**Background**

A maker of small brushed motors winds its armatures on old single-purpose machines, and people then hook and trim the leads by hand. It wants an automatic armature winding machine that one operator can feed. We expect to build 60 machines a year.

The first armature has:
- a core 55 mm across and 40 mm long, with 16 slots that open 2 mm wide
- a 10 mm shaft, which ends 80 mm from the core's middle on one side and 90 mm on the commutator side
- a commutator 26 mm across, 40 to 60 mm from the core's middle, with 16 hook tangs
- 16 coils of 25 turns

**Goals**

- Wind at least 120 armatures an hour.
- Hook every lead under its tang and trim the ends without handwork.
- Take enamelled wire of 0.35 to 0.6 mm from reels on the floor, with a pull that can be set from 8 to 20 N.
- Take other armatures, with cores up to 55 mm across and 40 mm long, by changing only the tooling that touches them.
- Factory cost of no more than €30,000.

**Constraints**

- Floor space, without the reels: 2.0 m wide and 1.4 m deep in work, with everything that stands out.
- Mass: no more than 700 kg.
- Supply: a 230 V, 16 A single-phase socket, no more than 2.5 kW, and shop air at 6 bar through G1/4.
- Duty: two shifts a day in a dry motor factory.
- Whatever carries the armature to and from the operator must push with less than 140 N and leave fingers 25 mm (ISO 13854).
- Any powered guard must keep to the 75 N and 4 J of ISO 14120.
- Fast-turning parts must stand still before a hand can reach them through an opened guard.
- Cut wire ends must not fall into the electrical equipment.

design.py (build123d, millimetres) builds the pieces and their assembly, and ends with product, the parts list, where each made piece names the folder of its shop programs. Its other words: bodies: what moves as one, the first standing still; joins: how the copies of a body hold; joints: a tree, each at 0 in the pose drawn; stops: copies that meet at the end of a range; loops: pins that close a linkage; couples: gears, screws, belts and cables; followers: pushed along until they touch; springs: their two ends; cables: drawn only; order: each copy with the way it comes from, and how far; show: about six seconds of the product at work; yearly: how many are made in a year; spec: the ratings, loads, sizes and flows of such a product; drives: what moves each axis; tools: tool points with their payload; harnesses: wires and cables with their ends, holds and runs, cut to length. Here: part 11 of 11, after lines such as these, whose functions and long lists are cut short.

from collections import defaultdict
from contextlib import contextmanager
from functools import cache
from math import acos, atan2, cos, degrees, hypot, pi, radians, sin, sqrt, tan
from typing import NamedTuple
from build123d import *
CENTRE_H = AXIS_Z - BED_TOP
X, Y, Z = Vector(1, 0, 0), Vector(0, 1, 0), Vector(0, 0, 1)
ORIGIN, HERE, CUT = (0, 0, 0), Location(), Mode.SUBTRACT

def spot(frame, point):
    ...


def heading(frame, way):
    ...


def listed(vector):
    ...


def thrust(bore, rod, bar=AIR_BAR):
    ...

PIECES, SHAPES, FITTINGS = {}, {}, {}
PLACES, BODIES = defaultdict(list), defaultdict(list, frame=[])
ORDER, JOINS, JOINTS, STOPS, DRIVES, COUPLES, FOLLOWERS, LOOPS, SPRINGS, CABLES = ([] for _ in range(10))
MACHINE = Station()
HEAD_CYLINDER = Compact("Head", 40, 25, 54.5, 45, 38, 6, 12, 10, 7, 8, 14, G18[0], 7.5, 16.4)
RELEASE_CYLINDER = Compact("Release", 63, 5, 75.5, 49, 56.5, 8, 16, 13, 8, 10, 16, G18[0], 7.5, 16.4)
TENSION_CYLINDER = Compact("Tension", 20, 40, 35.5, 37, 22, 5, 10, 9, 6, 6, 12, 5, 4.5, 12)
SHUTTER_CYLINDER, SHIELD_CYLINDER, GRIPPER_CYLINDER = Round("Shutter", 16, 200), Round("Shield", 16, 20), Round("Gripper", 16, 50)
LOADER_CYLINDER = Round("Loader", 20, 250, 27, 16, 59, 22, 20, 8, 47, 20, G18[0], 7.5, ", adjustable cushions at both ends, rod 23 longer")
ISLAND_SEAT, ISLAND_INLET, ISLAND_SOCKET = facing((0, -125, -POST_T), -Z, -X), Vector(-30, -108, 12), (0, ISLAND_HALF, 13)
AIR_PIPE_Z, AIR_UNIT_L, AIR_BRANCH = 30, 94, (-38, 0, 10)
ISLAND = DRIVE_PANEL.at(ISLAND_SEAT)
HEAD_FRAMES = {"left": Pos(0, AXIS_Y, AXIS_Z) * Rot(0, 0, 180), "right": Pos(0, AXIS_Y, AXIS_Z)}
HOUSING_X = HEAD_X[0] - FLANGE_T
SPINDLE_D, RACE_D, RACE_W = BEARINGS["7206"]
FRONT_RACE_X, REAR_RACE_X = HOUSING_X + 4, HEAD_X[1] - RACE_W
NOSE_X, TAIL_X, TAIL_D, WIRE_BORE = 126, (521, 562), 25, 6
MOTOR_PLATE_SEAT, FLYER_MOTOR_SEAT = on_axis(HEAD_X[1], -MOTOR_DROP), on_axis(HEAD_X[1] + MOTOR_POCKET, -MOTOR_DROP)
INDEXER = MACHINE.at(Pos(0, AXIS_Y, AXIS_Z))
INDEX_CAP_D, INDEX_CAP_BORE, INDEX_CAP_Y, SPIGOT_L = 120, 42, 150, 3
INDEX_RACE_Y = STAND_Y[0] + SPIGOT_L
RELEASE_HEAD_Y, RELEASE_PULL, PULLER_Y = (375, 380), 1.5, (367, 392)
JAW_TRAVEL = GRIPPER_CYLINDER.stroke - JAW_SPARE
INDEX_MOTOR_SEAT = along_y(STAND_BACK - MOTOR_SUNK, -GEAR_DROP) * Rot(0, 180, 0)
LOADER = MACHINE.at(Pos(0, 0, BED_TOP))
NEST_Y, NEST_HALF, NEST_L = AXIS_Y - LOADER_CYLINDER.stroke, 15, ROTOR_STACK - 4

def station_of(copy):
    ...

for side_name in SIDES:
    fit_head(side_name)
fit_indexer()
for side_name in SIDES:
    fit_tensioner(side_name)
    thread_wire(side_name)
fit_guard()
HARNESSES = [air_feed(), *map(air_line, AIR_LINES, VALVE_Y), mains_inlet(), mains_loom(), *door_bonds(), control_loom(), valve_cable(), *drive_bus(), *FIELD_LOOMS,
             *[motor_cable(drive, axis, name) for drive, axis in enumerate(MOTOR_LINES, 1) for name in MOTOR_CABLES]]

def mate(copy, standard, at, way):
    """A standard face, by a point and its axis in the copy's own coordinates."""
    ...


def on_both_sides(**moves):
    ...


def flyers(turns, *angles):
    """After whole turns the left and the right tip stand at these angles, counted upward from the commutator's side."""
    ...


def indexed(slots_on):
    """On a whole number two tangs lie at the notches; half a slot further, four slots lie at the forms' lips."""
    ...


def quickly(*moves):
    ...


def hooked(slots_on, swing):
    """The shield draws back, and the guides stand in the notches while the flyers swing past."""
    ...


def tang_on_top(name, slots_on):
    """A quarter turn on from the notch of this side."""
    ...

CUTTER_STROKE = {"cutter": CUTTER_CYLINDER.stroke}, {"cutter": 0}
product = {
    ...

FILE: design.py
    "pieces": PIECES,
    "bodies": dict(BODIES),
    # Screws on flyers, pulleys and gears, and the threads of links and sleeves are set with medium threadlocker, but not listed as joins
    "joins": JOINS,
    "joints": JOINTS,
    "stops": STOPS,
    "couples": COUPLES,
    "followers": FOLLOWERS,
    "loops": LOOPS,
    "springs": SPRINGS,
    "drives": DRIVES,
    "tools": [{"on": "Rotor nest-1", "at": LOADER.point((0, NEST_Y, CENTRE_H)), "payload_kg": 3}, {"on": "Collet-1", "at": INDEXER.point(ORIGIN), "payload_kg": 3}],
    # Mains, 230 V 10 A: plug, lead, main switch, terminals. Breaker C13 and the contactor feed the three servo drives; breaker C4 feeds the fan and the supply.
    # Earth: the lead's core has a stud of its own on the floor; a second stud serves the earth terminals, and each door has a bond.
    # Control, 24 V 5 A from the supply, through four fuses of 2 A: the strip of field terminals (sensors, screen, module, brakes, safety relay), controller, its outputs, the safe outputs.
    # Flyer and index motors: one drive each, by a screened 4 x 0.75 cable and an encoder cable through the bed; a bus from the controller runs through the drives.
    # Wire brakes: the brake driver, set from the screen by the controller's two analogue outputs. Light tower and work lamps: outputs of the controller.
    # The thirteen valves: outputs of the module, by one cable of 18 cores.
    # Start button, selector, reed switches, dancer sensors and slot sensor: inputs of controller and module, by their own leads to the field terminals.
    # Pressure switch on the valve island: an input of the module, by its leads through the upper control duct.
    # Safety relay: three chains of two channels. A shutter that opens takes away GUARDED (heads, shield, wedge, grippers, cutter) at once, and STO_A and STO_B (torque of all three drives) after 0.3 s.
    # Meanwhile the drives brake, from the moment that the shutter's piston leaves its reed switch.
    # The lid or a gate also drops READY, VALVES and the dump valve: the air is vented, the drives brake, and their torque goes after 0.3 s. A hand needs 0.26 s from a gate to a flyer.
    # The stop button does the same, and then drops the contactor. After lid, gate or stop nothing returns before the start button is pressed and let go.
    # Screen: 24 V and Ethernet, through its neck, arm, column and conduit.
    # Air, 6 bar: service unit, 8 mm hose to the soft-start and dump valve on the island, 4 and 6 mm hose to the flow valves of thirteen cylinders, the loader at 4 bar and the shutters at 3; a branch feeds the blow gun.
    # The two cables are the winding wires, from the inlet guides to the flyer tips; their spools and their ends in the grippers are left out
    "cables": CABLES,
    "harnesses": HARNESSES,
    "order": ORDER,
    "spec": {
        "size": [1690, 1240, 1900],
        "grams": 600000,
        "volts": 230,
        "watts": 2200,
        "mates": [*[[f"Motor plate-{k}", "servo 80 input", listed(spot(frame, FLYER_MOTOR_SEAT.position)), listed(heading(frame, -X))] for k, frame in enumerate(HEAD_FRAMES.values(), 1)],
                  ["Indexer rear-1", "servo 60 input", INDEXER.point(INDEX_MOTOR_SEAT.position), listed(Y)], ["Air unit-1", "G1/4 port"], ["Window rail-1", "slot B8"],
                  mate("Spindle housing-1", "housing seat 7206", Z * (FRONT_RACE_X + 2 * RACE_W - HOUSING_X), -Z), mate("Flyer spindle-1", "shaft seat 7206", Z * (FRONT_RACE_X - NOSE_X), Z),
                  mate("Index spindle-1", "shaft seat 6006", Z * (INDEX_RACE_Y - INDEX_CAP_Y), Z), ["Flyer hub-1", "keyed hub 30"], ["Index wheel-1", "keyed hub 30"],
                  ["Head carriage-1", "square block 20 table"], ["Bed plate-1", "rail bed 20"], ["Shutter rod-1", "rod LM10"], ["Shutter slider-1", "bush seat LM10"]],
        "flows": [{"of": "air", "bar": 6, "in": station_of("Air unit-1").point((AIR_UNIT_L / 2 - 5, 0, AIR_PIPE_Z)), "out": ISLAND.point(Vector(ISLAND_INLET) + X * 10), "bore": 4}],
        "work": [{"drive": "release", "by": "fluid", "out": "collet", "travel": RELEASE_PULL, "newtons": 1420, "rated": thrust(RELEASE_CYLINDER.bore, RELEASE_CYLINDER.rod)}],
        "loads": [{"on": "Rotor nest-1", "newtons": 30, "way": listed(-Z)}, {"on": "Cutter blade-1", "newtons": 750, "way": listed(Z)}],
    },
    # The rotor is loaded, the start leads are hooked and trimmed, coils are wound and hooked, the finish leads are gripped and cut, and the rotor comes out.
    "show": [
        {"move": {"release": RELEASE_CYLINDER.stroke, "loader": LOADER_CYLINDER.stroke}, "seconds": 0.5},
        {"move": {"release": 0, "loader": 0, "rotor.slide": LOADER_CYLINDER.stroke}, "seconds": 0.5},
        {"move": indexed(4) | flyers(0, 100, 100) | on_both_sides(head=HEAD_CYLINDER.stroke, shutter=SHUTTER_CYLINDER.stroke), "seconds": 0.5},
        *hooked(4, flyers(0, -70, -70)),
        *quickly(flyers(0, -100, -100), tang_on_top("right", 4), *CUTTER_STROKE, tang_on_top("left", 4), *CUTTER_STROKE),
        {"move": indexed(4.5) | {"shield": 0} | on_both_sides(tension_rod=TENSION_CYLINDER.stroke, dancer=15), "seconds": 0.15},
        {"move": flyers(1, 20, -20) | on_both_sides(brake_wheel=360), "seconds": 0.6},
        *hooked(5, flyers(1, -65, 65)),
        {"move": indexed(5.5) | {"shield": 0}, "seconds": 0.15},
        {"move": flyers(2, 20, -20) | on_both_sides(brake_wheel=720), "seconds": 0.6},
        *hooked(6, flyers(2, -65, 65)),
        {"move": {"shield": 0} | flyers(2, -100, 100) | on_both_sides(gripper=JAW_TRAVEL, tension_rod=0), "seconds": 0.2},
        *quickly(tang_on_top("right", 6), {"right gripper": 0}, *CUTTER_STROKE),
        *quickly(tang_on_top("left", 6) | flyers(2, 100, 100), {"left gripper": 0}, *CUTTER_STROKE),
        {"move": on_both_sides(head=0, shutter=0), "seconds": 0.4},
        {"move": {"release": RELEASE_CYLINDER.stroke, "loader": LOADER_CYLINDER.stroke, "rotor.slide": 0}, "seconds": 0.5},
        {"move": {"loader": 0}, "seconds": 0.5},
    ],
}
